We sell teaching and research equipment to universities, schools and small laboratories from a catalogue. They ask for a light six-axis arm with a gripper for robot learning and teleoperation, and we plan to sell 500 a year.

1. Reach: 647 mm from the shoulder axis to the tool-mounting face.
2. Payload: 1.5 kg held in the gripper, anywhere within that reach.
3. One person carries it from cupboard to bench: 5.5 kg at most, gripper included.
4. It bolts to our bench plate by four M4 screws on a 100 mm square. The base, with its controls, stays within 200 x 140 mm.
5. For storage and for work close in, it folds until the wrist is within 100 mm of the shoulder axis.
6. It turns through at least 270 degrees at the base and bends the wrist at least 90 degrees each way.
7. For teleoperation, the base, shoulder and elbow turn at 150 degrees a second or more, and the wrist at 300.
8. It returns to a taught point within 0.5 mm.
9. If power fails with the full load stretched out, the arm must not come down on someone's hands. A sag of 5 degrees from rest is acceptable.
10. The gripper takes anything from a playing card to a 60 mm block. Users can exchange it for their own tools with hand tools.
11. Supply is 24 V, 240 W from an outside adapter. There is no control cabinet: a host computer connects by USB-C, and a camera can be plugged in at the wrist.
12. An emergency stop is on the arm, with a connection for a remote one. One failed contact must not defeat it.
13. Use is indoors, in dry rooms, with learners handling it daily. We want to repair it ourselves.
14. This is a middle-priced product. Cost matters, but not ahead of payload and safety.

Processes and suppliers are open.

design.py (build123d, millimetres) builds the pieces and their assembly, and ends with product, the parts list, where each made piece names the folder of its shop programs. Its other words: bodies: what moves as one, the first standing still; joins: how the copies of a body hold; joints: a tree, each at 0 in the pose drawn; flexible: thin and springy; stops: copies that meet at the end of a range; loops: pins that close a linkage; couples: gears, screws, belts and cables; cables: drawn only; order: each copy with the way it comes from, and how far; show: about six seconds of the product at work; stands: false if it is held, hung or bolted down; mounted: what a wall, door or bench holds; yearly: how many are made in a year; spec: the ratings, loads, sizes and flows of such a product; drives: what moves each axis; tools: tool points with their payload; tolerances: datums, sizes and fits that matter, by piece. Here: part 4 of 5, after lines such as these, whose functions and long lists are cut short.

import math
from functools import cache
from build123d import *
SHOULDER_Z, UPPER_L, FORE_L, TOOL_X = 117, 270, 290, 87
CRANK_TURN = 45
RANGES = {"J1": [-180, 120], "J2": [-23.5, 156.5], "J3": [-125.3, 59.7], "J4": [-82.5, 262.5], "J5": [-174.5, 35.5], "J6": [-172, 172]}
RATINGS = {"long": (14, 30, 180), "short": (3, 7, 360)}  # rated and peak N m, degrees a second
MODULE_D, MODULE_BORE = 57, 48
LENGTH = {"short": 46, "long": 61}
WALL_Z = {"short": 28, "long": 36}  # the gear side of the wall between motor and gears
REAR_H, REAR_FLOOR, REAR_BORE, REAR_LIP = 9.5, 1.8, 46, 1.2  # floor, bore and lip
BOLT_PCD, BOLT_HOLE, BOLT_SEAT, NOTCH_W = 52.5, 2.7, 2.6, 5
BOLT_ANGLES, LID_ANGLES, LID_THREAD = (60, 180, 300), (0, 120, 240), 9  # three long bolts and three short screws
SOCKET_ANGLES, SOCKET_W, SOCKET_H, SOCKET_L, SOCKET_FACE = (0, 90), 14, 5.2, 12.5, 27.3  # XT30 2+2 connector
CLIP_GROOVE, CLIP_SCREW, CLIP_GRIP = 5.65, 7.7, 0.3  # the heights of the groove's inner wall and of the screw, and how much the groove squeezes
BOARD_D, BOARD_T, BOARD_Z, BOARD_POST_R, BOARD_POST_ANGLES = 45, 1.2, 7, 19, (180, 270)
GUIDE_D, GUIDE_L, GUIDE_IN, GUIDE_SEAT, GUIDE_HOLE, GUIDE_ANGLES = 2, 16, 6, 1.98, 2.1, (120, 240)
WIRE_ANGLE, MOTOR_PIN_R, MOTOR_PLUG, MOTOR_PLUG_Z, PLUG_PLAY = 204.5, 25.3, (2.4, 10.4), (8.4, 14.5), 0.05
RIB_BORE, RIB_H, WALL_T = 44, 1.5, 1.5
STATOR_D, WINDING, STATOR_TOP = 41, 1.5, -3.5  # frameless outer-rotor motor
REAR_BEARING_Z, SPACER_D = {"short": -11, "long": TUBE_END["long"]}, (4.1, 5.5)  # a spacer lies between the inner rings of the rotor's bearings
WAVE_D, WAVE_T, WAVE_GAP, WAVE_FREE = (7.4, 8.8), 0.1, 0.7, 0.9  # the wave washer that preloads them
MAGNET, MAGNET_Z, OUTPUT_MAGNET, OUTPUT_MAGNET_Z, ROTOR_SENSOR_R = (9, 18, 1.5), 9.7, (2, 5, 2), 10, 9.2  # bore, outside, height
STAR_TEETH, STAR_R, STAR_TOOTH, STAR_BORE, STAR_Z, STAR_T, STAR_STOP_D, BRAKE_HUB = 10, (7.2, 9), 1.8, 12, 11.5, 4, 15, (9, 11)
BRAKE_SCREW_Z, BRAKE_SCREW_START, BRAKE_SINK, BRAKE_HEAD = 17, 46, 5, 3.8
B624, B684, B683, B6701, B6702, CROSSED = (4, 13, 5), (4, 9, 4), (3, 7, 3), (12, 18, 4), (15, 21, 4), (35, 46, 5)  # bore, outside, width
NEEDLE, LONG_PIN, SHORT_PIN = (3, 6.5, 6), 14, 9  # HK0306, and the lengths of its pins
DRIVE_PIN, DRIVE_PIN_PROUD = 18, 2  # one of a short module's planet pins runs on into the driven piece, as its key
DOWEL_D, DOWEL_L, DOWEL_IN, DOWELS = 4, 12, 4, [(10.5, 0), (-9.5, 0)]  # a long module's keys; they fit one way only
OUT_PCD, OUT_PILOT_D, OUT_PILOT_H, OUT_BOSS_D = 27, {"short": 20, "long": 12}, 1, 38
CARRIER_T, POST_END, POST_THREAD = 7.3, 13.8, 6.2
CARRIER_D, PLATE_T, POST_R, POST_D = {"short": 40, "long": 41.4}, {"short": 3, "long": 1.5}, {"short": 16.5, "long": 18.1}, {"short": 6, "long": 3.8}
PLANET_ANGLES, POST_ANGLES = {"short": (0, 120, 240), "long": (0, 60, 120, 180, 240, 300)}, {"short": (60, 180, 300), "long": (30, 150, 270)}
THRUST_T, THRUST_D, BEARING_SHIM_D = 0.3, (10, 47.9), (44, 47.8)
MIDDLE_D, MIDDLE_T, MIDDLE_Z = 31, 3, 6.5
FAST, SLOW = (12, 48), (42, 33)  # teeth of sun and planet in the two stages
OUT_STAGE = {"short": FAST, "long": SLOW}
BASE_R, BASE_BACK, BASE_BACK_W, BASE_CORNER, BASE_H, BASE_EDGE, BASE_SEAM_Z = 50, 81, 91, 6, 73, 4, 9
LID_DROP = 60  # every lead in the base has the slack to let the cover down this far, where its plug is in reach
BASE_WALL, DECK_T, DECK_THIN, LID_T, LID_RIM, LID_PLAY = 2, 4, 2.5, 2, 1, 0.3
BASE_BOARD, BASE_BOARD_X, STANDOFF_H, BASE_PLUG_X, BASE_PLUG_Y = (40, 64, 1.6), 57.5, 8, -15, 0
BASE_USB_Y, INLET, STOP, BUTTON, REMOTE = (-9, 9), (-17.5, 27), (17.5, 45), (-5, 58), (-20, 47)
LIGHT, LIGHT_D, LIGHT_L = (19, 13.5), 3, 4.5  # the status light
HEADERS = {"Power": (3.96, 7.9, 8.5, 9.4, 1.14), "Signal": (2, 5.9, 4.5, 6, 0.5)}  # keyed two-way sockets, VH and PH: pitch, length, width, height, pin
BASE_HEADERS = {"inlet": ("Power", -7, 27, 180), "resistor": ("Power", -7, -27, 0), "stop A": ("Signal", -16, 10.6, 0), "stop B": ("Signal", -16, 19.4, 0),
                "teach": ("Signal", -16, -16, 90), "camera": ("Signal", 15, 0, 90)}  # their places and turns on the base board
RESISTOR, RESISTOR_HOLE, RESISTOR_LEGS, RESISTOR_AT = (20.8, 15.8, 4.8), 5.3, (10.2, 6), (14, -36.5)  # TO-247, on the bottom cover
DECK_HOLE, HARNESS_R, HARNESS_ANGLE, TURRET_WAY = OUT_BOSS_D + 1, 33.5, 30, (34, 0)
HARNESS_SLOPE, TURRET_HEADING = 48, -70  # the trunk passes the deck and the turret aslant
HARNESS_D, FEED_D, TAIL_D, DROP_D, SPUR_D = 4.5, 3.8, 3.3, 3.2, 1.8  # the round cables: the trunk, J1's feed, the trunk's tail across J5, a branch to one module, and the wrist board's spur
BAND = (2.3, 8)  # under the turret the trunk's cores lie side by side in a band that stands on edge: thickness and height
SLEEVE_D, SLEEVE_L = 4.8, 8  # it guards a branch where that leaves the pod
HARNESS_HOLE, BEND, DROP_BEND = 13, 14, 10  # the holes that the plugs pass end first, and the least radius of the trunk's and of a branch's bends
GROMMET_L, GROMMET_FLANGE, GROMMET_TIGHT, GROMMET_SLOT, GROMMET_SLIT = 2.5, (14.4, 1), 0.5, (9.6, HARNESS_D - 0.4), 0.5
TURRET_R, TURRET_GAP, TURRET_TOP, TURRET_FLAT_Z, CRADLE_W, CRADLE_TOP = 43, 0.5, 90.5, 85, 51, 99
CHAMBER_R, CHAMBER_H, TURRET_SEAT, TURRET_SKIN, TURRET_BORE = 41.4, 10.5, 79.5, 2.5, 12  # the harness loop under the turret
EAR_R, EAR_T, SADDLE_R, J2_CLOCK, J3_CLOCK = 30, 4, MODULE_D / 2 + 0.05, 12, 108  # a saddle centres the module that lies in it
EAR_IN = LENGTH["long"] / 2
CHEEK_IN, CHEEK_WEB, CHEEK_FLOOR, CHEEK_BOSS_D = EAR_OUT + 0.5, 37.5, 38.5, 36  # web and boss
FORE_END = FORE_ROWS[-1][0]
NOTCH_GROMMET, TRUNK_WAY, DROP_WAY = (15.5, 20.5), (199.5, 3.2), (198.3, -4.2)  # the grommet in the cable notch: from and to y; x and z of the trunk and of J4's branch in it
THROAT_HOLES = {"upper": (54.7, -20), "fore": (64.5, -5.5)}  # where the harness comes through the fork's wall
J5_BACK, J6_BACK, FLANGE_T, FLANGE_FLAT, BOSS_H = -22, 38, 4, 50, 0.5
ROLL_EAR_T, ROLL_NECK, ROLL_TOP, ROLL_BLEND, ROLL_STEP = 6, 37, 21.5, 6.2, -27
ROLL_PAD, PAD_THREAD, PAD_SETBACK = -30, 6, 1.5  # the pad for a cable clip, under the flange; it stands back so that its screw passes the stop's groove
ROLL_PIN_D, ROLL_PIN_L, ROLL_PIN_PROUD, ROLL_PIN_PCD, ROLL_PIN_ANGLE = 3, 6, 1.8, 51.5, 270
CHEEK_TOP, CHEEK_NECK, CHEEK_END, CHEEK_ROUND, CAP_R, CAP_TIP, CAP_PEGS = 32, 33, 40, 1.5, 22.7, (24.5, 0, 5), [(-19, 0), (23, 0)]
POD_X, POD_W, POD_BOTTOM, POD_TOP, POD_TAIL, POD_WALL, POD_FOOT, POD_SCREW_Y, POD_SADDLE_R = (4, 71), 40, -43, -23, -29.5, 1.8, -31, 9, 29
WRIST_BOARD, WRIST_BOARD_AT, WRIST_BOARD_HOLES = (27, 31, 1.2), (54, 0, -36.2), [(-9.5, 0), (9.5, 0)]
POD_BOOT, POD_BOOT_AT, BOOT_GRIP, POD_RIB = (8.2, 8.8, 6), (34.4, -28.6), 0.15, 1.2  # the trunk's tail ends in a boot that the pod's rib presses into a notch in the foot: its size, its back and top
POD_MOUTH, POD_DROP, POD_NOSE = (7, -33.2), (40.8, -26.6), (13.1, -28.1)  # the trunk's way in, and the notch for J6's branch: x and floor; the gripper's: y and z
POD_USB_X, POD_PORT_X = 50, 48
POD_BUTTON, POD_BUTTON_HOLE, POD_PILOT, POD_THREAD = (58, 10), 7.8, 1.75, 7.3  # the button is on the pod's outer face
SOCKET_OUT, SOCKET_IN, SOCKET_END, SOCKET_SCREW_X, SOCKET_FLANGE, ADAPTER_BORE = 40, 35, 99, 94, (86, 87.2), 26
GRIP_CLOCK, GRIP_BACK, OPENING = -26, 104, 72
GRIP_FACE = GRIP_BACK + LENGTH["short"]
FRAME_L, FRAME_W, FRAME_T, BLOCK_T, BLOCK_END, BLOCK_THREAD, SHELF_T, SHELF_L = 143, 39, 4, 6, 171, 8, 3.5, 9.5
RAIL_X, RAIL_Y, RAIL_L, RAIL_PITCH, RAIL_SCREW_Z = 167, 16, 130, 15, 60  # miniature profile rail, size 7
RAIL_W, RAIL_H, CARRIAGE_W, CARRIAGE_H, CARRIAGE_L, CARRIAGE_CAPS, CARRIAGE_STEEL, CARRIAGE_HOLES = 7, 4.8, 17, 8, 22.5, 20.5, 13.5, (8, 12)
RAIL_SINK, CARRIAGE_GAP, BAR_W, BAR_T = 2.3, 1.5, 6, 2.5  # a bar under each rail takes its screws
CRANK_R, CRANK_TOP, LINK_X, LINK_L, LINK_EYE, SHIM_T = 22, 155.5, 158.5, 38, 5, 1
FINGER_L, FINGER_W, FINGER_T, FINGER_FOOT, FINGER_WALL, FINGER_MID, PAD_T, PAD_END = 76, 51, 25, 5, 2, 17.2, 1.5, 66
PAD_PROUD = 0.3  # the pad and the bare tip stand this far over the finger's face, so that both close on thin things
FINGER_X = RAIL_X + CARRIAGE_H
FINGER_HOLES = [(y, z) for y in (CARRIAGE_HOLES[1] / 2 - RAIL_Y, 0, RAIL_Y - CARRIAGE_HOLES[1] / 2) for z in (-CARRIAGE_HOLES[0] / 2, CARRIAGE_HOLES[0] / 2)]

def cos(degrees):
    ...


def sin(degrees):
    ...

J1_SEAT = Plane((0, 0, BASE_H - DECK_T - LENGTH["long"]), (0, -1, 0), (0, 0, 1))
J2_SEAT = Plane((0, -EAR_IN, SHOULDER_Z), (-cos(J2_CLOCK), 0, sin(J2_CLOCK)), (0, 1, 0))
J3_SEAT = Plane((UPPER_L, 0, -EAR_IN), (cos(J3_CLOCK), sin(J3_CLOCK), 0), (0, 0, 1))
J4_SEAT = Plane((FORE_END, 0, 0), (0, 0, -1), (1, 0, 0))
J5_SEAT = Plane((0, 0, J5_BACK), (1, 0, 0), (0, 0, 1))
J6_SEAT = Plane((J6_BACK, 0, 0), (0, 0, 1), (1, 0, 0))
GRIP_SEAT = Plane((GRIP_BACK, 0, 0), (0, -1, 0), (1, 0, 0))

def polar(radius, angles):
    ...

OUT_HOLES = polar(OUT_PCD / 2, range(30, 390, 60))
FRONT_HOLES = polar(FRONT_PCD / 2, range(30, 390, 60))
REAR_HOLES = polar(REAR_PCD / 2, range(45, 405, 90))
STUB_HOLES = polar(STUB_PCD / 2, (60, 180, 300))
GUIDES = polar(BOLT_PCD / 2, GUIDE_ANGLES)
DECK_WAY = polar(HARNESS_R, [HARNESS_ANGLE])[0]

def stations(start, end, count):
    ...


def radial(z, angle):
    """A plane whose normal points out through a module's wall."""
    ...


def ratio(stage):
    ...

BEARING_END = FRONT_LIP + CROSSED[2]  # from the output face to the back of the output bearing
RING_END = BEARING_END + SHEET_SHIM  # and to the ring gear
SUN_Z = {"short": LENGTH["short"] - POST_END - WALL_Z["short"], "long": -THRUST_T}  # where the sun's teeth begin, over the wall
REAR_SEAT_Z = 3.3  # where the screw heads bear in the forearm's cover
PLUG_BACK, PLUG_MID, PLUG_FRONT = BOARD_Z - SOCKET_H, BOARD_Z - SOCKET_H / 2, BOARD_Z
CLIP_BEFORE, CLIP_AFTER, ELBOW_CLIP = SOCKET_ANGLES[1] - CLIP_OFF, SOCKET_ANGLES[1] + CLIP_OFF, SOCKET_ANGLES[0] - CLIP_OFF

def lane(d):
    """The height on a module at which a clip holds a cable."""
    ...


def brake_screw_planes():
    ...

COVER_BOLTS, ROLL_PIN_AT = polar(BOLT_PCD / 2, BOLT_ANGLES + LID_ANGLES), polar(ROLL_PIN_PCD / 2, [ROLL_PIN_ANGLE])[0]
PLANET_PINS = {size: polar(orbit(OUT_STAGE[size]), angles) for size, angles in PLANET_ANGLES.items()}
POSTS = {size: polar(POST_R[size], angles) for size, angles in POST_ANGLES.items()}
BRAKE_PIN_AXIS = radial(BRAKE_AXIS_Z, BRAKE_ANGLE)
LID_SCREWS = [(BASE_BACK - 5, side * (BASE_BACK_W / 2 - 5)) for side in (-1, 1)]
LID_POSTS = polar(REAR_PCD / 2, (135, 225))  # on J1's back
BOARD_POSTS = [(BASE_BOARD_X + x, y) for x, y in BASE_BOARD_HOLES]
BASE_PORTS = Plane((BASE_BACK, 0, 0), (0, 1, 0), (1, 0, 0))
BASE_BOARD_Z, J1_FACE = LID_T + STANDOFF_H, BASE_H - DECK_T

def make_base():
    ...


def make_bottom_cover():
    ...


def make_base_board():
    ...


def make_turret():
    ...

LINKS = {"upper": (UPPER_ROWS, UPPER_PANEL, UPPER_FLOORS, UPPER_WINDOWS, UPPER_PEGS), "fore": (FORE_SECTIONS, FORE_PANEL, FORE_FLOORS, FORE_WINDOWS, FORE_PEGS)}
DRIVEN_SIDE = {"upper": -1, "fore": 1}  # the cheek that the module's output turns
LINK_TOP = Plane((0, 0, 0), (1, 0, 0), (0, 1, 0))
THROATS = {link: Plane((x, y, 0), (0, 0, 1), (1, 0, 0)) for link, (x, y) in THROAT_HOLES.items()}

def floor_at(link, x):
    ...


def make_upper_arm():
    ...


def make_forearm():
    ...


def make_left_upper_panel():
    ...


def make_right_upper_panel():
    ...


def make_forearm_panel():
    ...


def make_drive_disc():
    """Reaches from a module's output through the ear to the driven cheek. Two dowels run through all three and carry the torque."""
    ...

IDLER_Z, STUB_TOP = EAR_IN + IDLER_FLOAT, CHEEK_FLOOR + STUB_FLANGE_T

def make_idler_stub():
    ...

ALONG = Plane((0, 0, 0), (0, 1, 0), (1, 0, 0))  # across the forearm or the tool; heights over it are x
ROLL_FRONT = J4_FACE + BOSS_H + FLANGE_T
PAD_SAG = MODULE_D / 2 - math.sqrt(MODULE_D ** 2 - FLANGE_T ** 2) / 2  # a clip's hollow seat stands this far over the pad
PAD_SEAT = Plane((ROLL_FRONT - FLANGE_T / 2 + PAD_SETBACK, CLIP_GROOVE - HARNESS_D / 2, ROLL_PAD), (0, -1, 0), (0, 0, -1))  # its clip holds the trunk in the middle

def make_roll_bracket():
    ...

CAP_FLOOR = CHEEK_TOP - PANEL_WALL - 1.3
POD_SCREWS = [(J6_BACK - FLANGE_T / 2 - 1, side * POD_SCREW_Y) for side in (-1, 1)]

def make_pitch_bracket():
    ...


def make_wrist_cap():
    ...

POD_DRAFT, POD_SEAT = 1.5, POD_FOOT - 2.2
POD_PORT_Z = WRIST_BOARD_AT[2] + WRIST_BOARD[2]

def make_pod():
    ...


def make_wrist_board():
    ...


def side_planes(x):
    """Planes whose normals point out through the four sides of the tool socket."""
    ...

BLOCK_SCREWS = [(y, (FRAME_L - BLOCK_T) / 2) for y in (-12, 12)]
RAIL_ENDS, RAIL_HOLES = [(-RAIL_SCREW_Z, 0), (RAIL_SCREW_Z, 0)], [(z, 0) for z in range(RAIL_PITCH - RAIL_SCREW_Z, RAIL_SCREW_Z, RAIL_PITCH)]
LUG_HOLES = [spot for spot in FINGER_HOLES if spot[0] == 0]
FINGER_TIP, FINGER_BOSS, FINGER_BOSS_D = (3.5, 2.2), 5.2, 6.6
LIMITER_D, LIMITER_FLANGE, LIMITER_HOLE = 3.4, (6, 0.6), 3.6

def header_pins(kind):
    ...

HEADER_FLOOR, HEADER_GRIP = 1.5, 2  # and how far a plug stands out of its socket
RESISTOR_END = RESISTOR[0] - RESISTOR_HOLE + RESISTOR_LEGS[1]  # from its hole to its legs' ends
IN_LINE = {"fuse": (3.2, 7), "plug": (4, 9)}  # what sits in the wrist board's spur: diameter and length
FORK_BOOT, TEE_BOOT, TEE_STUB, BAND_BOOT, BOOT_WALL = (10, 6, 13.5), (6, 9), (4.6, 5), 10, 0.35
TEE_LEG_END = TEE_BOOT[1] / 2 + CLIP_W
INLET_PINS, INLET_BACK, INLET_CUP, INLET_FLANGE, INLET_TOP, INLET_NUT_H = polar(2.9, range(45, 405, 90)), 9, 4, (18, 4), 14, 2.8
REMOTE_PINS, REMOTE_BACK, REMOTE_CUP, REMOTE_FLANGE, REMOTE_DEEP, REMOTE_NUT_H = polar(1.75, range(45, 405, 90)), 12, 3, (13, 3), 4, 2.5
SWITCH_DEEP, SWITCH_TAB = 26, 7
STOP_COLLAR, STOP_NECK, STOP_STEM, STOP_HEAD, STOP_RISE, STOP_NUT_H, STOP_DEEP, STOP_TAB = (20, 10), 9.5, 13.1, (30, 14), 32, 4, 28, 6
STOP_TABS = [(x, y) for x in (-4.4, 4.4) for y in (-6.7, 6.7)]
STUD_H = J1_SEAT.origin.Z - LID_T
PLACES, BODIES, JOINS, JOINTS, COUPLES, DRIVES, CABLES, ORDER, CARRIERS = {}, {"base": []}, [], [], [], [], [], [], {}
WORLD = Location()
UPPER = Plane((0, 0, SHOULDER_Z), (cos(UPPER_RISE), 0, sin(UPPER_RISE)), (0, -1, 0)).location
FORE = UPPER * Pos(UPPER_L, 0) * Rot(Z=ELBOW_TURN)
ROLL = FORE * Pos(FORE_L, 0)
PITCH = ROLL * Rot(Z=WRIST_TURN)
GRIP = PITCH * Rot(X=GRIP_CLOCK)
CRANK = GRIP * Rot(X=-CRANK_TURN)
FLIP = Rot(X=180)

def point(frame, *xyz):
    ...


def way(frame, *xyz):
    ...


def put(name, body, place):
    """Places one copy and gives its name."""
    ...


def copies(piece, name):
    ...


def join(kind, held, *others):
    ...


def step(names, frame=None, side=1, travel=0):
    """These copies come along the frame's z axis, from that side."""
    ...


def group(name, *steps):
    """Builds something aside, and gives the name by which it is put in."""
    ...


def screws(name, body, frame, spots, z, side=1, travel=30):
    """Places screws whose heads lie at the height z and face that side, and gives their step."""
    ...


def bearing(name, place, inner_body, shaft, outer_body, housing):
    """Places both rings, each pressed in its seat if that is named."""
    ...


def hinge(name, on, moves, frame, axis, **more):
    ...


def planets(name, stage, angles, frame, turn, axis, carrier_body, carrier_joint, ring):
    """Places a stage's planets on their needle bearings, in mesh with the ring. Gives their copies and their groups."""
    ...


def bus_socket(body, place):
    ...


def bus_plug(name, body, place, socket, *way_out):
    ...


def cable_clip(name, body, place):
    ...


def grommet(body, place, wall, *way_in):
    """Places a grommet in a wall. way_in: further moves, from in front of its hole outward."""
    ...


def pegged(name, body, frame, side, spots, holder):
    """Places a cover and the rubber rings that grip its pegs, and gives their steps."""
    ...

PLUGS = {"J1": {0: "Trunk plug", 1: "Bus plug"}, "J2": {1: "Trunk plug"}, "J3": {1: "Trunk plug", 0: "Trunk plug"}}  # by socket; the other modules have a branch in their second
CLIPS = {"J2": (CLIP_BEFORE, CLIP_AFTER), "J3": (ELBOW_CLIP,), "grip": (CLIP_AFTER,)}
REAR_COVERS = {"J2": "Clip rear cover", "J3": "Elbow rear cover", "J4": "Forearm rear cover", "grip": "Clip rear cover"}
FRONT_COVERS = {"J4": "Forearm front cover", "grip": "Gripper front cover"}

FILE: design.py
def module(joint, size, seat, fixed, moved, driven, sense, limits):
    """Places a joint module with its back on the seat. driven: the frame of the holes that its output meets; sense: 1 if the joint turns about the seat's +z.
    Gives its rear cover, the steps that follow on that, and the steps of its harness plugs and clips."""
    at = lambda z, turn=0: seat * Pos(0, 0, z) * Rot(Z=turn)
    kind, wall, front, rotor_body, axis = size.capitalize(), WALL_Z[size], LENGTH[size], joint + " rotor", way(seat, 0, 0, sense)
    sized = lambda name: "Long " + name.lower() if size == "long" else name
    shell_name, bolt = ("Gripper housing", "Slim bolt") if joint == "grip" else (kind + " housing", "Cap screw")
    across = way(seat.inverse() * driven, 1, 0, 0)
    turn = round(math.degrees(math.atan2(across[1], across[0])), 4)
    fast_turn = turn * ratio(SLOW) if size == "long" else turn
    hinge(joint, fixed, moved, at(front), axis, range=limits)

    # motor
    housing = put(shell_name, fixed, seat)
    plate = join("press", put(kind + " stator plate", fixed, at(wall)), housing)
    stator = [join("glue", put(sized("Stator"), fixed, at(wall + STATOR_TOP)), plate), put(sized("Winding"), fixed, at(wall + STATOR_TOP))]
    plug = [join("glue", put("Motor plug", fixed, seat), housing), put("Motor pins", fixed, seat)]
    shaft = put(kind + " sun shaft", rotor_body, at(wall, 180 / FAST[0] + fast_turn * ratio(FAST)))
    # Both bearings are pressed on by their inner rings, with the sun's end on the anvil: the front one in the open, the rear one as it slides into its seat
    ahead = bearing("Bearing 684", at(wall + SUN_Z[size] - B684[2]), rotor_body, shaft, fixed, None)
    behind = bearing("Bearing 624" if size == "long" else "Bearing 684", at(wall + REAR_BEARING_Z[size]), rotor_body, shaft, fixed, None)
    join("glue", behind[1], plate)
    spindle = group(joint + " shaft", step(shaft), step(ahead, seat, -1, 25), step(put(kind + " spacer", rotor_body, at(wall)), seat, -1, 25))
    motor = [step(plate), step(stator, seat, -1, 20), step(put("Wave washer", fixed, at(wall + SUN_Z[size] - B684[2] - (WAVE_GAP + WAVE_FREE) / 2)), seat, 1, 8),
             step(spindle, seat, 1, 35), step(behind, seat, -1, 20)]
    bell = join("press", put(sized("Rotor bell"), rotor_body, at(wall)), shaft)
    magnets = join("glue", put(sized("Rotor"), rotor_body, at(wall)), bell)
    rotor = [step(bell), step(magnets, seat, 1, 6)]
    ring = join("press", put(kind + " ring gear", fixed, at(wall)), housing)
    hinge(rotor_body, fixed, rotor_body, at(wall), axis)

    # output carrier
    carrier = CARRIERS[joint] = put(kind + " carrier", moved, at(front, turn))
    cover = put(FRONT_COVERS.get(joint, "Front cover"), fixed, at(front))
    stop = [step(join("press", put("Stop pin", fixed, at(front + ROLL_PIN_PROUD - ROLL_PIN_L) * Pos(ROLL_PIN_AT)), cover), seat, 1, 8)] if joint == "J4" else []
    carrier_plate = put(kind + " carrier plate", moved, at(front - POST_END, turn))
    pins = [put("Drive pin", moved, at(front + DRIVE_PIN_PROUD - DRIVE_PIN, turn) * Pos(spot)) if size == "short" and not k else
            put("Planet pin", moved, at(front - POST_END - PLATE_T[size] + 0.2, turn) * Pos(spot)) for k, spot in enumerate(PLANET_PINS[size])]
    join("press", carrier, *pins)
    wheels, wheel_groups = planets(joint + " planet", OUT_STAGE[size], PLANET_ANGLES[size], at(front - POST_END), turn, axis, moved, joint, ring)
    rod = join("glue", put(kind + " encoder rod", moved, at(OUTPUT_MAGNET_Z)), carrier)
    output = group(joint + " carrier", step(cover), *stop, step(bearing("Output bearing", at(front - BEARING_END), moved, carrier, fixed, cover), seat, -1, 10), step(carrier, seat, -1, 10),
                   step(join("press", put("Bearing collar", moved, at(front)), carrier), seat, 1, 4), step(pins, seat, -1, 20), *[step(wheel, seat, -1, 14) for wheel in wheel_groups],
                   step(carrier_plate, seat, -1, 8), screws("Countersunk screw M2x6", moved, at(front - POST_END, turn), POSTS[size], -PLATE_T[size], -1, 10), step(rod, seat, -1, 20))
    if size == "short":
        motor.append(step(bearing("Bearing 6701", at(front - POST_END - B6701[2]), fixed, plate, moved, None), seat, 1, 10))
        COUPLES.append({"follows": rotor_body, "drive": joint, "ratio": ratio(FAST), "between": [shaft, wheels[0]], "planet": True})
        gears = [step(ring, seat, 1, 25)]
    else:
        # middle stage and brake
        middle_body = joint + " middle"
        middle = put("Middle carrier", middle_body, at(wall + MIDDLE_Z, fast_turn))
        sun = join("press", put("Second sun", middle_body, at(wall + MIDDLE_Z, fast_turn)), middle)
        short_pins = [join("press", put("Short planet pin", middle_body, at(wall + MIDDLE_Z + MIDDLE_T - SHORT_PIN, fast_turn) * Pos(spot)), middle) for spot in PLANET_PINS["short"]]
        hinge(middle_body, fixed, middle_body, at(wall), axis)
        COUPLES.append({"follows": middle_body, "drive": joint, "ratio": ratio(SLOW), "between": [sun, wheels[0]], "planet": True})
        fast, fast_groups = planets(joint + " fast planet", FAST, PLANET_ANGLES["short"], at(wall), fast_turn, axis, middle_body, middle_body, ring)
        COUPLES.append({"follows": rotor_body, "drive": middle_body, "ratio": ratio(FAST), "between": [shaft, fast[0]], "planet": True})
        stage = group(middle_body, step(middle), step(sun, seat, 1, 6), step(short_pins, seat, -1, 6), step(bearing("Bearing 684", at(front - CARRIER_T), middle_body, sun, moved, None), seat, 1, 6))
        hub = join("press", put("Brake hub", rotor_body, seat), bell)
        slip_ring = join("press", put("Tolerance ring", rotor_body, at(STAR_Z)), hub)
        rotor += [step(hub, seat, -1, 8), step(slip_ring, seat, -1, 8), step(join("press", put("Brake disc", rotor_body, at(STAR_Z)), slip_ring), seat, -1, 8)]
        brake_ring, toward_star = put("Brake ring", fixed, seat), seat * BRAKE_PIN_AXIS.location
        brake = group(joint + " brake", step(brake_ring), step([join("glue", put("Brake", fixed, seat), brake_ring), put("Brake pin", fixed, toward_star)], toward_star, 1, 18))
        gears = [step(put("Thrust plate", fixed, at(wall - THRUST_T)), seat, 1, 25), step(ring, seat, 1, 25), *[step(wheel, seat, 1, 25) for wheel in fast_groups], step(stage, seat, 1, 25), step(brake, seat, -1, 14),
                 *[screws("Brake screw", fixed, seat * plane.location, [(0, 0)], (MODULE_D - BRAKE_SINK + BRAKE_HEAD) / 2, 1, 10) for plane in brake_screw_planes()]]
    gearmotor = group(joint + " gearmotor", step(housing), step(group(joint + " motor", *motor), seat, 1, 50), step(plug, seat, -1, 8), step(group(joint + " bell", *rotor), seat, -1, 30), *gears,
                      step(put("Bearing shim", fixed, at(front - RING_END)), seat, 1, 8), step(output, seat, 1, 55),
                      screws(bolt + " M2.5x8", fixed, seat, polar(BOLT_PCD / 2, LID_ANGLES), front - BOLT_SEAT, 1, 12),
                      step(join("glue", put("Rotor magnet", rotor_body, at(MAGNET_Z)), bell), seat, -1, 8), step(join("glue", put("Output magnet", moved, at(OUTPUT_MAGNET_Z)), rod), seat, -1, 8))

    # driver
    board = put("Driver board", fixed, at(BOARD_Z))
    mouths = [at(PLUG_BACK, angle) * Pos(SOCKET_FACE, 0) for angle in SOCKET_ANGLES]
    sockets = [bus_socket(fixed, mouth) for mouth in mouths]
    under = [put(name, fixed, seat) for name in ("Motor socket", "Brake socket")[:1 + (size == "long")]]
    join("solder", board, *[shell for shell, _ in sockets], *under)
    driver = group(joint + " driver", step(board), *[step(socket, seat, -1, 6) for socket in sockets], step(under, seat, -1, 6))
    cup = put(REAR_COVERS.get(joint, "Rear cover"), fixed, seat)
    rear = group(joint + " rear cover", step(cup), step([join("press", put("Guide pin", fixed, seat * Pos(x, y, REAR_H - GUIDE_IN)), cup) for x, y in GUIDES], seat, 1, 8))
    closing = [step(driver, seat, 1, 14), screws("Pan screw M2x5", fixed, seat, polar(BOARD_POST_R, BOARD_POST_ANGLES), BOARD_Z + BOARD_T, 1, 10), step(gearmotor, seat, 1, 14),
               screws(f"{bolt} M2.5x{front - 6}", fixed, seat, polar(BOLT_PCD / 2, BOLT_ANGLES), front - BOLT_SEAT, 1, front)]
    rated, peak, speed = RATINGS[size]
    DRIVES.append({"joint": joint, "by": [stator[0], magnets], "rated": rated, "peak": peak, "speed": speed, "brake": size == "long"})
    wiring = [bus_plug(name, fixed, mouths[k], sockets[k][0], *[[0, 0, -20]] * (joint == "J1")) for k, name in PLUGS.get(joint, {1: "Bus plug"}).items()]
    for angle in CLIPS.get(joint, ()):
        wiring += cable_clip("Small clip" if joint == "grip" else "Cable clip", fixed, seat * radial(0, angle).offset(MODULE_D / 2).location)
    return rear, closing, wiring


def built_module(joint, *rest):
    """A module that is built and tested aside, and the steps that wire it once it is mounted. J3 takes the plug along that lies in the upper arm's barrel."""
    rear, closing, wiring = module(joint, *rest)
    early = int(joint == "J3")
    return group(joint + " module", step(rear), *closing, *wiring[:early]), wiring[early:]


def mounted_in_ears(built, wiring, seat, body, lift):
    """The steps that fix a long module between two ears, and wire it."""
    front = LENGTH["long"]
    return [{"put": [built], "from": lift, "travel": 70}, screws("Countersunk screw M3x8", body, seat, FRONT_HOLES, front + EAR_T),
            {"put": [put("Ear shim", body, seat)], "from": lift, "travel": 70}, screws("Countersunk screw M3x10", body, seat, REAR_HOLES, -EAR_T, -1), *wiring]


def dowels(joint, body, face, *driven):
    """The step that bonds a long module's dowels into the blind holes of its output, which lies in that frame. They go in by hand, so that no force passes through the gears."""
    return step([join("glue", put("Cheek dowel", body, face * Pos(x, y, -DOWEL_IN)), CARRIERS[joint], *driven) for x, y in DOWELS], face, 1, 20)


def fork(joint, link, frame, body, ear_body, lift):
    """The steps that lower a link's fork over its module and fasten both cheeks."""
    driven = frame * Rot(X=90 - 90 * DRIVEN_SIDE[link])
    idle, face = driven * FLIP, driven * Pos(0, 0, EAR_IN)
    stub = put("Idler stub", body, idle)
    idler = group(joint + " idler", step(stub), step(bearing("Bearing 6702", idle * Pos(0, 0, IDLER_Z), body, stub, ear_body, None), idle, -1, 6))
    disc = put("Drive disc", body, face)
    return [step(disc, driven, 1, 12), lift, dowels(joint, body, face, disc, *lift["put"]), screws("Countersunk screw M3x14", body, driven, OUT_HOLES, CHEEK_FLOOR),
            step(idler, idle, 1, 20), screws("Countersunk screw M2.5x5", body, idle, STUB_HOLES, STUB_TOP)]


def pin_reach(turn):
    """How far a finger's pin lies from the middle at that turn of the crank."""
    return CRANK_R * sin(turn) + math.sqrt(LINK_L ** 2 - (CRANK_R * cos(turn)) ** 2)


def crank_turn(opening):
    """The turn of the crank that leaves this much between the pads."""
    reach = opening / 2 + FINGER_MID + PAD_PROUD
    return math.degrees(math.asin((reach ** 2 + CRANK_R ** 2 - LINK_L ** 2) / (2 * reach * CRANK_R)))


SEATS = {"J1": J1_SEAT.location, "J2": J2_SEAT.location, "J3": UPPER * J3_SEAT.location, "J4": FORE * J4_SEAT.location, "J5": ROLL * J5_SEAT.location,
         "J6": PITCH * J6_SEAT.location, "grip": GRIP * GRIP_SEAT.location}
ACROSS = ALONG.location
PORTS = BASE_PORTS.location
BASE_BOARD_AT = Pos(BASE_BOARD_X, 0, BASE_BOARD_Z)
BASE_PLUG = BASE_BOARD_AT * Pos(BASE_PLUG_X, BASE_PLUG_Y, BASE_BOARD[2]) * Rot(Z=180)
HEADER_AT = {lead: BASE_BOARD_AT * Pos(x, y, BASE_BOARD[2]) * Rot(Z=turn) for lead, (_, x, y, turn) in BASE_HEADERS.items()}
FORK_BOOT_AT, TEE_BOOT_AT = (170, 0, -0.2), (PAD_SEAT.origin.X - 8, 0, ROLL_PAD - (HARNESS_D - CLIP_GRIP) / 2)  # in the forearm's flare, and beside the roll bracket's clip
DECK_BOOT = Rot(Z=77) * Pos(38.4, 0, BASE_H) * Rot(Z=90.5)  # the ends of J1's band
HUB_BOOT = Rot(Z=75) * Pos(22.3, 0, BASE_H + CHAMBER_H) * Rot(Z=109) * FLIP
SPUR_Y, SPUR_Z, SPUR_PARTS = -2.6, -31.3, {"fuse": 44, "plug": 53}  # the spur runs along the pod, and its fuse and plug begin at these x
LOOPS = []

def lay_base():
    base = put("Base", "base", WORLD)
    steps = [step(base)]
    for names, spot, nut in ((("Inlet shell", "Inlet insert", "Inlet pins", "Inlet nut"), INLET, INLET_NUT_H), (("Remote socket", "Remote insert", "Remote contacts", "Remote nut"), REMOTE, REMOTE_NUT_H)):
        shell, insert, pins = [put(name, "base", PORTS * Pos(*spot)) for name in names[:3]]
        steps += [step([shell, join("press", insert, shell, pins), pins], PORTS, 1, 20),
                  {"put": [put(names[3], "base", PORTS * Pos(*spot, -BASE_WALL - nut) * Rot(Z=30))], "path": [[-16, 0, 0], [0, 0, -70]]}]
    steps.append(step(put("Remote bridge", "base", PORTS * Pos(*REMOTE)), PORTS, 1, 10))
    for name, spot, nut, turn in (("Stop switch", STOP, STOP_NUT_H, 30), ("Teach switch", BUTTON, 3, 0)):
        steps += [step([put(name, "base", PORTS * Pos(*spot)), put(name + " button", "base", PORTS * Pos(*spot))], PORTS, 1, 40),
                  {"put": [put(name + " nut", "base", PORTS * Pos(*spot, -BASE_WALL - nut) * Rot(Z=turn))], "path": [[-34, 0, 0], [0, 0, -70]]}]
    steps.append({"put": [put("Stop switch contacts", "base", PORTS * Pos(*STOP))], "path": [[-6, 0, 0], [0, 0, -70]]})
    built, wiring = built_module("J1", "long", SEATS["J1"], "base", "turret", WORLD, 1, RANGES["J1"])
    steps += [step(built, WORLD, -1, 75), screws("Countersunk screw M3x8", "base", SEATS["J1"], FRONT_HOLES, LENGTH["long"] + DECK_T), *wiring,
              grommet("base", Pos(*DECK_WAY, BASE_H) * Rot(Z=HARNESS_ANGLE + 90), base), step(join("glue", put("Band boot", "base", DECK_BOOT), base), WORLD, 1, 10)]
    board, socket = put("Base board", "base", BASE_BOARD_AT), bus_socket("base", BASE_PLUG)
    usb = [put("USB socket", "base", Pos(BASE_BACK - BASE_WALL - 0.2, y, BASE_BOARD_Z + BASE_BOARD[2])) for y in BASE_USB_Y]
    headers = [put(kind + " socket", "base", HEADER_AT[lead]) for lead, (kind, *_) in BASE_HEADERS.items()]
    plugs = [join("press", put(kind + " plug", "base", HEADER_AT[lead]), header) for (lead, (kind, *_)), header in zip(BASE_HEADERS.items(), headers)]
    join("solder", board, socket[0], *usb, *headers)
    bottom = group("bottom", step(put("Bottom cover", "base", WORLD)), step([put("Standoff", "base", Pos(x, y, LID_T)) for x, y in BOARD_POSTS], WORLD, 1, 6),
                   screws("Countersunk screw M3x5", "base", WORLD, BOARD_POSTS, 0, -1, 8),
                   step(put("Brake resistor", "base", Pos(*RESISTOR_AT, LID_T)), WORLD, 1, 10), screws("Countersunk screw M3x12", "base", WORLD, [RESISTOR_AT], 0, -1, 14),
                   step(put("Nut M3", "base", Pos(*RESISTOR_AT, LID_T + RESISTOR[2])), WORLD, 1, 8),
                   step(group("base board", step(board), step(socket, WORLD, 1, 6), step(usb + headers, WORLD, 1, 6)), WORLD, 1, 6),
                   screws("Pan screw M3x5", "base", WORLD, BOARD_POSTS, BASE_BOARD_Z + BASE_BOARD[2], 1, 12), bus_plug("Bus plug", "base", BASE_PLUG, socket[0]), step(plugs, WORLD, 1, 12))
    return steps + [screws("Stud standoff", "base", WORLD, LID_POSTS, LID_T + STUD_H, -1, 20), step(bottom, WORLD, -1, LID_DROP),
                    screws("Countersunk screw M2.5x8", "base", WORLD, LID_SCREWS, 0, -1, 12), screws("Countersunk screw M3x5", "base", WORLD, LID_POSTS, 0, -1, 8),
                    step(join("press", put("Light pipe", "base", PORTS * Pos(*LIGHT)), base), PORTS, 1, 8)]


def lay_arm():
    turret, upper, fore = put("Turret", "turret", WORLD), put("Upper arm", "upper arm", UPPER), put("Forearm", "forearm", FORE)
    with_grommet = group("turret", step(turret), grommet("turret", Pos(*TURRET_WAY, TURRET_TOP - TURRET_SKIN) * Rot(Z=TURRET_HEADING) * FLIP, turret, [0, 0, -15]),
                         step(join("glue", put("Band boot", "turret", HUB_BOOT), turret), WORLD, -1, 15))
    steps = [dowels("J1", "turret", Pos(0, 0, J1_FACE), turret), step(with_grommet, WORLD, 1, 12), screws("Cap screw M3x16", "turret", WORLD, OUT_HOLES, TURRET_SEAT, 1, 75)]
    steps += mounted_in_ears(*built_module("J2", "long", SEATS["J2"], "turret", "upper arm", UPPER, -1, RANGES["J2"]), SEATS["J2"], "turret", [0, 0, 1])
    steps += fork("J2", "upper", UPPER, "upper arm", "turret", {"put": [upper], "from": way(UPPER, cos(20), sin(20), 0), "travel": 110})
    steps += mounted_in_ears(*built_module("J3", "long", SEATS["J3"], "upper arm", "forearm", FORE, 1, RANGES["J3"]), SEATS["J3"], "upper arm", way(UPPER, sin(J3_CLOCK), -cos(J3_CLOCK), 0))
    steps += fork("J3", "fore", FORE, "forearm", "upper arm", {"put": [fore], "from": way(FORE, 1, 0, 0), "travel": 80})
    rear, closing, wiring = module("J4", "short", SEATS["J4"], "forearm", "roll", ROLL * ACROSS, 1, RANGES["J4"])
    notch = join("glue", put("Notch grommet", "forearm", FORE * LINK_TOP.offset(NOTCH_GROMMET[0]).location), fore)
    steps += [step(put("Fork boot", "forearm", FORE * Pos(FORK_BOOT_AT)), SEATS["J4"], 1, 45), step(notch, SEATS["J4"], 1, 15), step(rear, SEATS["J4"], 1, 10), screws("Cap screw M3x8", "forearm", SEATS["J4"], REAR_HOLES, REAR_SEAT_Z, 1, 20), *closing, *wiring]
    steps += [grommet(body, frame * THROATS[link].location, arm, way(frame, 0, 0, 50)) for link, body, frame, arm in (("upper", "upper arm", UPPER, upper), ("fore", "forearm", FORE, fore))]
    for name, link, body, arm, frame, side in (("Left upper panel", "upper", "upper arm", upper, UPPER, 1), ("Right upper panel", "upper", "upper arm", upper, UPPER, -1),
                                               ("Forearm panel", "fore", "forearm", fore, FORE, 1), ("Forearm panel", "fore", "forearm", fore, FORE * FLIP, 1)):
        steps += pegged(name, body, frame, side, [(x, y, floor_at(link, x)) for x, y in LINKS[link][4]], arm)
    return steps


def lay_wrist():
    steps = [step(put("Roll bracket", "roll", ROLL), SEATS["J4"], 1, 10), screws("Cap screw M3x10", "roll", ROLL * ACROSS, OUT_HOLES, ROLL_FRONT, 1, 70)]
    built, wiring = built_module("J5", "short", SEATS["J5"], "roll", "pitch", PITCH, 1, RANGES["J5"])
    steps += [step(built, ROLL, 1, 55), screws("Countersunk screw M3x12", "roll", SEATS["J5"], REAR_HOLES, -ROLL_EAR_T, -1), *wiring,
              step(put("Tee boot", "roll", ROLL * Pos(TEE_BOOT_AT)), ROLL, -1, 10), *cable_clip("Cable clip", "roll", ROLL * PAD_SEAT.offset(PAD_SAG).location)]
    bracket = put("Pitch bracket", "pitch", PITCH)
    built, wiring = built_module("J6", "short", SEATS["J6"], "pitch", "tool", PITCH * ACROSS, 1, RANGES["J6"])
    head = group("wrist head", step(bracket), step(built, SEATS["J6"], 1, 10), screws("Countersunk screw M3x10", "pitch", SEATS["J6"], REAR_HOLES, -FLANGE_T, -1, 75), *wiring)
    steps += [{"put": [head], "path": [way(PITCH, 0, 0, DRIVE_PIN_PROUD + 0.2), way(PITCH, 2, -10, 0), way(PITCH, 0, 0, 65)]}, screws("Countersunk screw M3x10", "pitch", PITCH, OUT_HOLES, CAP_FLOOR),
              *pegged("Wrist cap", "pitch", PITCH, 1, [(x, y, CAP_FLOOR) for x, y in CAP_PEGS], bracket)]
    board = put("Wrist board", "pitch", PITCH * Pos(WRIST_BOARD_AT))
    ports = [put(name, "pitch", PITCH * Pos(x, y, POD_PORT_Z) * Rot(Z=math.copysign(90, y)))
             for name, x, y in (("USB socket", POD_USB_X, POD_W / 2 - 0.6), ("Tool port", POD_PORT_X, -WRIST_BOARD[1] / 2 - 0.2))]
    button = [put(name, "pitch", PITCH * Pos(*POD_BUTTON, WRIST_BOARD_AT[2]) * FLIP) for name in ("Wrist switch", "Wrist switch button")]
    join("solder", board, *ports, button[0])
    shell = put("Pod", "pitch", PITCH)
    pod = group("pod", step(shell),
                {"put": [group("wrist board", step(board), step(ports, PITCH, 1, 6), step(button, PITCH, -1, 6))], "path": [way(PITCH, 0, -1.9, 0), way(PITCH, 0, 0, 25)]},
                screws("Tapping screw", "pitch", PITCH * Pos(WRIST_BOARD_AT), WRIST_BOARD_HOLES, WRIST_BOARD[2], 1, 25))
    boot = join("press", put("Pod boot", "pitch", PITCH * Pos(POD_BOOT_AT[0], 0, POD_BOOT_AT[1] - POD_BOOT[2] / 2)), bracket)
    spur = [put("Spur " + kind, "pitch", PITCH * ALONG.offset(x).location * Pos(SPUR_Y, SPUR_Z)) for kind, x in SPUR_PARTS.items()]
    sleeve = put("Sleeve", "pitch", PITCH * ALONG.offset(POD_X[1] - SLEEVE_L / 2).location * Pos(POD_NOSE))
    join("press", shell, sleeve)
    return steps + [*[step(name, PITCH, -1, 12) for name in (boot, *spur, sleeve)], step(pod, PITCH, -1, 20), screws("Cap screw M2.5x8", "pitch", PITCH, POD_SCREWS, POD_SEAT, -1),
                    step(put("Tool socket", "tool", PITCH), SEATS["J6"], 1, 10), screws("Countersunk screw M3x8", "tool", PITCH * ACROSS, OUT_HOLES, TOOL_X)]


def lay_gripper():
    seat, across, reach = SEATS["grip"], GRIP * ACROSS, pin_reach(CRANK_TURN)
    limits = [round(crank_turn(opening) - CRANK_TURN, 2) for opening in (0, OPENING)]
    built, wiring = built_module("grip", "short", seat, "tool", "crank", CRANK * ACROSS, -1, limits)
    crank = put("Crank", "crank", CRANK)
    steps = [step(built), step(put("Gripper adapter", "tool", PITCH), seat, -1, 10), screws("Countersunk screw M3x10", "tool", seat, REAR_HOLES, -FLANGE_T, -1),
             step(put("Gripper plate", "tool", GRIP), seat, 1, 10), screws("Countersunk screw M3x8", "tool", seat, FRONT_HOLES, LENGTH["short"] + FRAME_T),
             step(crank, seat, 1, 15), screws("Countersunk screw M3x10", "crank", CRANK * ACROSS, OUT_HOLES, CRANK_TOP)]
    carriages, fingers = {}, []
    for name, half in (("left", GRIP), ("right", GRIP * FLIP)):
        finger_body, link_body = name + " finger", name + " link"
        steps += [step(put("End block", "tool", half), seat, 1, 10), screws("Countersunk screw M2.5x10", "tool", half * ACROSS, BLOCK_SCREWS, GRIP_FACE, -1, 15)]
        lean = math.degrees(math.atan2(reach - CRANK_R * sin(CRANK_TURN), CRANK_R * cos(CRANK_TURN)))
        near = half * ACROSS * Pos(-CRANK_R * cos(CRANK_TURN), CRANK_R * sin(CRANK_TURN), LINK_X) * Rot(Z=lean)
        far = near * Pos(LINK_L, 0)
        link, lug = put("Gripper link", link_body, near), put("Finger lug", finger_body, half * Pos(0, 0, reach))
        linkage = group(link_body, step(link), step(bearing("Bearing 683", near, "crank", None, link_body, link), seat, 1, 6), step(bearing("Bearing 683", far, finger_body, None, link_body, link), seat, 1, 6),
                        step(lug, seat, 1, 6), step(put("Shim", finger_body, far * Pos(0, 0, -SHIM_T)), seat, -1, 4), screws("Button screw M3x8", finger_body, far, [(0, 0)], -SHIM_T, -1, 12))
        steps += [step(linkage, seat, 1, 25), step(put("Shim", "crank", near * Pos(0, 0, B683[2])), seat, 1, 20), screws("Button screw M3x8", "crank", near, [(0, 0)], B683[2] + SHIM_T, 1, 25)]
        JOINTS.append({"name": finger_body, "type": "slide", "on": "tool", "moves": finger_body, "at": point(half, RAIL_X, 0, reach), "axis": way(half, 0, 0, 1),
                       "range": [round(opening / 2 + FINGER_MID + PAD_PROUD - reach, 2) for opening in (0, OPENING)]})
        hinge(link_body, "crank", link_body, near, way(seat, 0, 0, 1))
        LOOPS.append({"between": [link_body, finger_body], "at": point(far, 0, 0, 0), "axis": way(seat, 0, 0, 1)})
        foot = half * Pos(FINGER_X, 0, reach - FINGER_MID)
        finger = put("Finger", finger_body, foot)
        pad = join("glue", put("Finger pad", finger_body, foot * Pos(0, 0, -PAD_PROUD)), finger)
        limiters = [join("glue", put("Limiter", finger_body, foot * ACROSS * Pos(y, FINGER_MID + z)), finger) for y, z in FINGER_HOLES]
        fingers += [step(group(finger_body, step(finger), step(pad, foot, -1, 6), step(limiters, seat, 1, 8)), seat, 1, 10),
                    *[screws(f"Cap screw M2x{length}", finger_body, foot * ACROSS, [(y, FINGER_MID + z) for y, z in spots], FINGER_BOSS + LIMITER_FLANGE[1], 1, 12)
                      for length, spots in ((8, [spot for spot in FINGER_HOLES if spot not in LUG_HOLES]), (10, LUG_HOLES))]]
    for y in (-RAIL_Y, RAIL_Y):
        rail = GRIP * Plane((RAIL_X, y, 0), (0, 0, 1), (1, 0, 0)).location
        riders = {put(part, name + " finger", rail * Pos(side * reach, 0)): way(rail, -side * CARRIAGE_L, 0, 0) for name, side in (("left", 1), ("right", -1))
                  for part in ("Carriage", "Carriage caps", "Carriage seals", "Carriage screws")}
        fixing = lambda length, spots: screws(f"Cap screw M2x{length}", "tool", rail, spots, RAIL_H - RAIL_SINK, 1, 15)
        steps += [step(put("Rail bar", "tool", rail * Pos(0, 0, -BAR_T)), seat, 1, 15), step([put("Rail", "tool", rail), *riders], seat, 1, 15), fixing(5, RAIL_HOLES[1:-1]),
                  {**fixing(5, [RAIL_HOLES[0], RAIL_HOLES[-1]]), "aside": riders}, {**fixing(8, RAIL_ENDS), "aside": riders}]
    gripper = group("gripper", *steps, *fingers)
    return [step(gripper, seat, 1, 20), *[screws("Countersunk screw M3x8", "tool", PITCH * plane.location, [(0, 0)], SOCKET_OUT / 2, 1, 12) for plane in side_planes(SOCKET_SCREW_X)], *wiring]


MAIN_STEPS = lay_base() + lay_arm() + lay_wrist() + lay_gripper()


# ================================================================ cables
def bent(corners, radius, longest=math.inf):
    """Places and headings along a way whose corners are bends of that radius."""
    corners = [Vector(corner) for corner in corners]
    headings = [(end - start).normalized() for start, end in zip(corners, corners[1:])]
    spots = [(corners[0], headings[0])]
    for corner, come, go in zip(corners[1:], headings, headings[1:] + headings[-1:]):
        turn, start = come.get_angle(go), spots[-1][0]
        end = corner - come * radius * math.tan(math.radians(turn / 2))
        spots += [(start + (end - start) * share, come) for share in stations(0, 1, int((end - start).length / longest) + 2)[1:]]
        if turn > 0.1:
            inward = (go - come * cos(turn)).normalized()
            spots += [(end + (come * sin(a) + inward * (1 - cos(a))) * radius, come * cos(a) + inward * sin(a)) for a in stations(0, turn, math.ceil(turn / 31) + 1)[1:]]
    return spots


def run(body, frame, *corners, radius=BEND):
    """A length of cable on a body, by its corners in a frame."""
    return [[body, point(frame, *place), way(frame, *heading)] for place, heading in bent(corners, radius)]


def wound(body, frame, *corners, radius=BEND):
    """The same round the frame's z axis: each corner is a radius, an angle and a height."""
    per_degree, spots = math.radians(corners[0][0]), []
    for (r, along, z), (outward, onward, up) in bent([(r, angle * per_degree, z) for r, angle, z in corners], radius, 16):
        turned_frame = frame * Rot(Z=along / per_degree)
        spots.append([body, point(turned_frame, r, 0, z), way(turned_frame, *Vector(outward, onward * r / corners[0][0], up).normalized())])
    return spots


def arch(before, frame, *places, after):
    """Two lengths of cable, and the free span between them, which passes through places of a frame."""
    (first, start, leaving), (second, end, arriving) = before[-1], after[0]
    span = Edge.make_spline([start, *[point(frame, *place) for place in places], end], tangents=[leaving, arriving], scale=False)
    return before + [[first if share < 0.5 else second, point(WORLD, *(span @ share)), way(WORLD, *(span % share))] for share in (0.1, 0.2, 0.3, 0.42, 0.58, 0.7, 0.8, 0.9)] + after


def leaving(body, frame, start, heading, length=1):
    """A short straight, in a grommet, a clip or a boot."""
    return run(body, frame, start, Vector(start) + Vector(heading) * length)


def cable(d, finish, *lengths):
    spots = sum(lengths, [])
    CABLES.append({"d": d, "finish": finish, "through": [spot for spot, following in zip(spots, spots[1:]) if math.dist(spot[1], following[1]) > 0.6] + spots[-1:]})


def hug(d):
    """The radius at which a cable lies on a module."""
    return (MODULE_D + d) / 2 + 0.05


def clipped(body, joint, d, start, end):
    """A length that lies round a module in its clips' lane, between two angles."""
    return wound(body, SEATS[joint], (hug(d), start, lane(d)), (hug(d), end, lane(d)))


PLUG_END, CLIP_END, RUBBER = 13, 6, "black rubber"  # how many degrees from a plug's or a clip's middle a cable leaves it
BEFORE, AFTER = SOCKET_ANGLES[1] - PLUG_END, SOCKET_ANGLES[1] + PLUG_END
WOUND_BEND, J1_BACK, ROUND_Z, BAND_Z = BEND + 2, J1_SEAT.origin.Z, HARNESS_D / 2 + BOOT_WALL, BAND[1] / 2 + BOOT_WALL
WALL_LANE, HUB_LANE, BAND_TURN = CHAMBER_R - BAND[0] / 2 - 0.1, (OUT_BOSS_D + BAND[0]) / 2 + 0.1, 185
THROAT_WAYS = {link: [(x + along, y, 0) for along in (-GROMMET_L, GROMMET_FLANGE[1] + 5)] for link, (x, y) in THROAT_HOLES.items()}
SLANT = (cos(HARNESS_SLOPE) * cos(TURRET_HEADING), cos(HARNESS_SLOPE) * sin(TURRET_HEADING), sin(HARNESS_SLOPE))

# base board to J1
cable(FEED_D, RUBBER, run("base", WORLD, (40.2, 0, 16.8), (40.2, 0, 44), (24.5, 30, 44), (24.5, 30, J1_BACK + PLUG_MID), (29.7, 6.8, J1_BACK + PLUG_MID), radius=11.8))
# J1 to the deck, on a helix round the module
helix = wound("base", WORLD, (hug(HARNESS_D), PLUG_END - 90, J1_BACK + lane(HARNESS_D)), (hug(HARNESS_D) + 0.3, -62, J1_BACK + lane(HARNESS_D)), (HARNESS_R, HARNESS_ANGLE, BASE_H - 0.4), radius=WOUND_BEND)
cable(HARNESS_D, RUBBER, arch(helix, WORLD, (25, 24.5, 77.4), after=leaving("base", DECK_BOOT, (-1, 0, ROUND_Z), (1, 0, 0))))
# J1's band runs out along the chamber's wall, which holds it as it rolls, and back along the hub. Its turn moves between 125 and 225 degrees
cable(BAND[0], RUBBER, leaving("base", DECK_BOOT, (BAND_BOOT, 0, BAND_Z), (1, 0, 0)), wound("base", WORLD, (WALL_LANE, 105, BASE_H + BAND_Z), (WALL_LANE, BAND_TURN, BASE_H + BAND_Z + 1)),
      run("base", Rot(Z=BAND_TURN) * Pos(0, 0, BASE_H + BAND_Z + 1), (WALL_LANE, 0, 0), (WALL_LANE, 9.9, 0), (HUB_LANE, 9.9, 0), (HUB_LANE, 0, 0), radius=9.9),
      wound("turret", WORLD, (HUB_LANE, BAND_TURN - 30, BASE_H + BAND_Z + 1.3), (HUB_LANE, 146, BASE_H + BAND_Z + 1.5)), leaving("turret", HUB_BOOT, (BAND_BOOT + 1, 0, BAND_Z), (-1, 0, 0)))
# through the turret to J2
in_turret = arch(leaving("turret", HUB_BOOT, (0, 0, ROUND_Z), (-1, 0, 0)), WORLD, (21.5, 16, 80.4), after=leaving("turret", WORLD, (*TURRET_WAY, 88.3), SLANT))
cable(HARNESS_D, RUBBER, arch(in_turret, WORLD, (36.5, -22, 120.5), after=clipped("turret", "J2", HARNESS_D, CLIP_AFTER + CLIP_END, AFTER)))
# J2 to J3 and J3 to J4: a curl of 150 and of 115 mm within the fork, then through the link
cable(HARNESS_D, RUBBER, arch(clipped("turret", "J2", HARNESS_D, BEFORE, CLIP_BEFORE - CLIP_END), UPPER, (-6, 39.5, 19), (-7, 45.5, -4), (8, 37.5, -19), (20, 27.5, -21), (32, 5.5, -13), (39, -14.5, -3.5),
                              after=run("upper arm", UPPER, *THROAT_WAYS["upper"], (150, -36, -2), (185, -40, -3), (222, -16, -8.5), (240.7, -9.5, -8.5), (240.7, -9.5, PLUG_FRONT - EAR_IN))))
cable(HARNESS_D, RUBBER, arch(clipped("upper arm", "J3", HARNESS_D, -PLUG_END, ELBOW_CLIP - CLIP_END), FORE, (15.5, -35.5, -17.5), (12.5, -37.5, -2.5), (19, -27.5, 10), (45.5, -8, 4),
                              after=run("forearm", FORE, *THROAT_WAYS["fore"], (103, 0, 0), FORK_BOOT_AT)))
# J4's branch, and the trunk's arch over J4. The arch is 135 long and stands by itself: it rises 43 at mid range, and lies half round the module at either end, always behind the roll bracket
FORK_END = FORK_BOOT_AT[0] + FORK_BOOT[0]
cable(DROP_D, RUBBER, run("forearm", FORE, *[(x, y, DROP_WAY[1]) for x, y in ((FORK_END, 0), (DROP_WAY[0], 0), (DROP_WAY[0], hug(DROP_D) + 0.2), (FORE_END + PLUG_BACK, hug(DROP_D) + 0.2))], radius=DROP_BEND))
cable(HARNESS_D, RUBBER, arch(run("forearm", FORE, *[(x, y, TRUNK_WAY[1]) for x, y in ((FORK_END, 0), (TRUNK_WAY[0], 0), (TRUNK_WAY[0], NOTCH_GROMMET[1]))]),
                              ROLL, (-95, 46.5, -8.5), (-97.5, 49.5, -27), (-92, 33, -43), (-76.5, 11, -40.5), after=leaving("roll", ROLL * Pos(TEE_BOOT_AT), (-TEE_BOOT[1] / 2 - 1, 0, 0), (1, 0, 0))))
# J5's branch. The trunk's thinner tail crosses J5 on its axis, under the roll bracket's ear, and ends in the pod: it only bends there, away from the rims that close on each other
cable(DROP_D, RUBBER, arch(leaving("roll", ROLL * Pos(TEE_BOOT_AT), (0, TEE_STUB[1], 0), (0, 1, 0)), ROLL, (-42.5, 18.5, -26), (-34, 24.5, -18.5), (-22, 24, -17.6),
                           after=wound("roll", SEATS["J5"], (hug(DROP_D), AFTER + 8, PLUG_MID), (hug(DROP_D), AFTER, PLUG_MID))))
POD_BOOT_MID, POD_BOOT_END = POD_BOOT_AT[1] - POD_BOOT[2] / 2, POD_BOOT_AT[0] + POD_BOOT[0]
cable(TAIL_D, RUBBER, arch(leaving("roll", ROLL * Pos(TEE_BOOT_AT), (TEE_LEG_END - 1, 0, 0), (1, 0, 0)), PITCH, (-6.5, 8, -31.5), (4, -2, -30.9), (21.5, -2, -31.4),
                           after=leaving("pitch", PITCH, (POD_BOOT_AT[0], 0, POD_BOOT_MID), (1, 0, 0))))
# J6's branch, and the gripper's, which leaves the pod's nose for an arch of 135 that rises 40 at most
cable(DROP_D, RUBBER, wound("pitch", SEATS["J6"], (30.6, 171.7, POD_DROP[0] - J6_BACK), (hug(DROP_D), 135, POD_DROP[0] - J6_BACK), (hug(DROP_D), AFTER, PLUG_MID), radius=3 * DROP_BEND))
in_pod = run("pitch", PITCH, (POD_BOOT_END, 2.2, -30.4), (46.5, 2.2, -30.4), (62.5, *POD_NOSE), (POD_X[1] + SLEEVE_L / 2, *POD_NOSE), radius=DROP_BEND)
cable(DROP_D, RUBBER, arch(in_pod, PITCH, (90, 18.5, -22.5), (100, 28, -12), (116, 47.5, -9), (124, 49.5, -23), (121.5, 38, -34), (112, 19, -33.5),
                           after=clipped("tool", "grip", DROP_D, CLIP_AFTER + CLIP_END, AFTER)))
# the wrist board's spur
(FUSE_X, FUSE_END), (SPUR_PLUG_X, SPUR_PLUG_END) = [(x, x + IN_LINE[kind][1]) for kind, x in SPUR_PARTS.items()]

for start, end in ((POD_BOOT_END, FUSE_X + 2), (FUSE_END - 2, SPUR_PLUG_X + 2)):
    cable(SPUR_D, RUBBER, run("pitch", PITCH, (start, SPUR_Y, SPUR_Z), (end, SPUR_Y, SPUR_Z)))
cable(SPUR_D, RUBBER, run("pitch", PITCH, (SPUR_PLUG_END - 2, SPUR_Y, SPUR_Z), (67.6, SPUR_Y, SPUR_Z), (67.6, 8.6, -33), (52, 8.6, -33), (44.5, 7.4, -34.1), radius=5.6))
for axis, seat in SEATS.items():
    holder = next(joint["on"] for joint in JOINTS if joint["name"] == axis)
    under_plate = WALL_Z["long" if axis in ("J1", "J2", "J3") else "short"] - WALL_T - 0.45
    cable(0.8, "red rubber", wound(holder, seat, (18.5, WIRE_ANGLE, under_plate - 0.1), (MOTOR_PIN_R, WIRE_ANGLE, under_plate), (MOTOR_PIN_R, WIRE_ANGLE, MOTOR_PLUG_Z[1]), radius=3))


def lead(d, finish, header, pin, high, *corners):
    """A lead in the base. It comes down from that height into one pin of a plug; pin None: a twisted pair into both."""
    kind = BASE_HEADERS[header][0]
    x, y, top = point(HEADER_AT[header], *((0, 0) if pin is None else header_pins(kind)[pin]), HEADERS[kind][3] + HEADER_GRIP)
    cable(d, finish, run("base", WORLD, *corners, (x, y, high), (x, y, top), radius=3.1 * d))


# Each lead from the wall to the board lies in a bight, so that the cover comes down with it
lead(1.4, RUBBER, "camera", None, 39.5, (-2, -31, J1_BACK + PLUG_FRONT), (-2, -31, 26), (4, -40, 42), (62, -36, 39.5))
for pin, finish in enumerate(("red rubber", RUBBER)):
    x, y, z = point(PORTS * Pos(*INLET), *INLET_PINS[2 * pin], -INLET_BACK - INLET_CUP)
    turn, bight, high = 58.5 + 3 * pin, -34 - 2 * pin, 35.5 - 3 * pin
    lead(2, finish, "inlet", pin, high - 2.5, (x, y, z), (turn, y, z), (turn, bight, high), (44.5, bight, high))
    x, y, z = point(PORTS * Pos(*BUTTON), 8 * pin - 4, 0, -SWITCH_DEEP - SWITCH_TAB)
    side = -41 + 2 * pin
    lead(0.8, RUBBER, "teach", pin, 48 - 2 * pin, (x, y, z), (x - 3 - 3 * pin, y, z), (32, side, z), (12, side, z), (12, side, 48 - 2 * pin), (32, side, 48 - 2 * pin))
    x, y, z = RESISTOR_AT[0] + RESISTOR_END, RESISTOR_AT[1] + (0.5 - pin) * RESISTOR_LEGS[0], LID_T + RESISTOR[2] / 2
    lead(1.4, finish, "resistor", pin, 29, (x, y, z), (x + 2, y, z), (48.5 + 4 * pin, -38, z), (48.5 + 4 * pin, -38, 29))
# each channel runs from the board through one contact of the stop and through the remote stop's socket, and back
for k, channel in enumerate(("stop A", "stop B")):
    low, high = [point(PORTS * Pos(*STOP), *tab, -STOP_DEEP - STOP_TAB) for tab in STOP_TABS[2 * k:2 * k + 2]]
    upper, lower = [point(PORTS * Pos(*REMOTE), *REMOTE_PINS[pin], -REMOTE_BACK - REMOTE_CUP) for pin in ((1, 2), (0, 3))[k]]
    side = 38 + 2 * k
    lead(1, RUBBER, channel, 0, 42 + 2 * k, high, (41 + 2.5 * k, *high[1:]), (34, side, high[2]), (14, side, high[2]), (14, side, 42 + 2 * k), (34, side, 42 + 2 * k))
    cable(1, RUBBER, run("base", WORLD, low, (43.6, *low[1:]), (43.6, low[1], 45 + 2 * k), (45 + 2.5 * k, -4, upper[2]), (53 + 3 * k, *upper[1:]), upper, radius=3.1))
    lead(1, RUBBER, channel, 1, 27 + 2 * k, lower, (59 + 3 * k, *lower[1:]), (59 + 3 * k, 0, 30), (56 + 3 * k, side, 27 + 2 * k), (47 - 4 * k, side, 27 + 2 * k))


if __name__ == "__main__":
    assembly = Compound(children=[
        *[place * piece for piece, place in copies(make_base(), "Base")],  # Base
        *[place * piece for piece, place in copies(make_bottom_cover(), "Bottom cover")],  # Bottom cover
        *[place * piece for piece, place in copies(make_base_board(), "Base board")],  # Base board
        *[place * piece for piece, place in copies(make_turret(), "Turret")],  # Turret
        *[place * piece for piece, place in copies(make_upper_arm(), "Upper arm")],  # Upper arm
        *[place * piece for piece, place in copies(make_forearm(), "Forearm")],  # Forearm
        *[place * piece for piece, place in copies(make_left_upper_panel(), "Left upper panel")],  # Left upper panel
        *[place * piece for piece, place in copies(make_right_upper_panel(), "Right upper panel")],  # Right upper panel
        *[place * piece for piece, place in copies(make_forearm_panel(), "Forearm panel")],  # Forearm panel
        *[place * piece for piece, place in copies(make_drive_disc(), "Drive disc")],  # Drive disc
        *[place * piece for piece, place in copies(make_idler_stub(), "Idler stub")],  # Idler stub
        *[place * piece for piece, place in copies(make_roll_bracket(), "Roll bracket")],  # Roll bracket
        *[place * piece for piece, place in copies(make_pitch_bracket(), "Pitch bracket")],  # Pitch bracket
        *[place * piece for piece, place in copies(make_wrist_cap(), "Wrist cap")],  # Wrist cap
        *[place * piece for piece, place in copies(make_pod(), "Pod")],  # Pod
        *[place * piece for piece, place in copies(make_wrist_board(), "Wrist board")],  # Wrist board
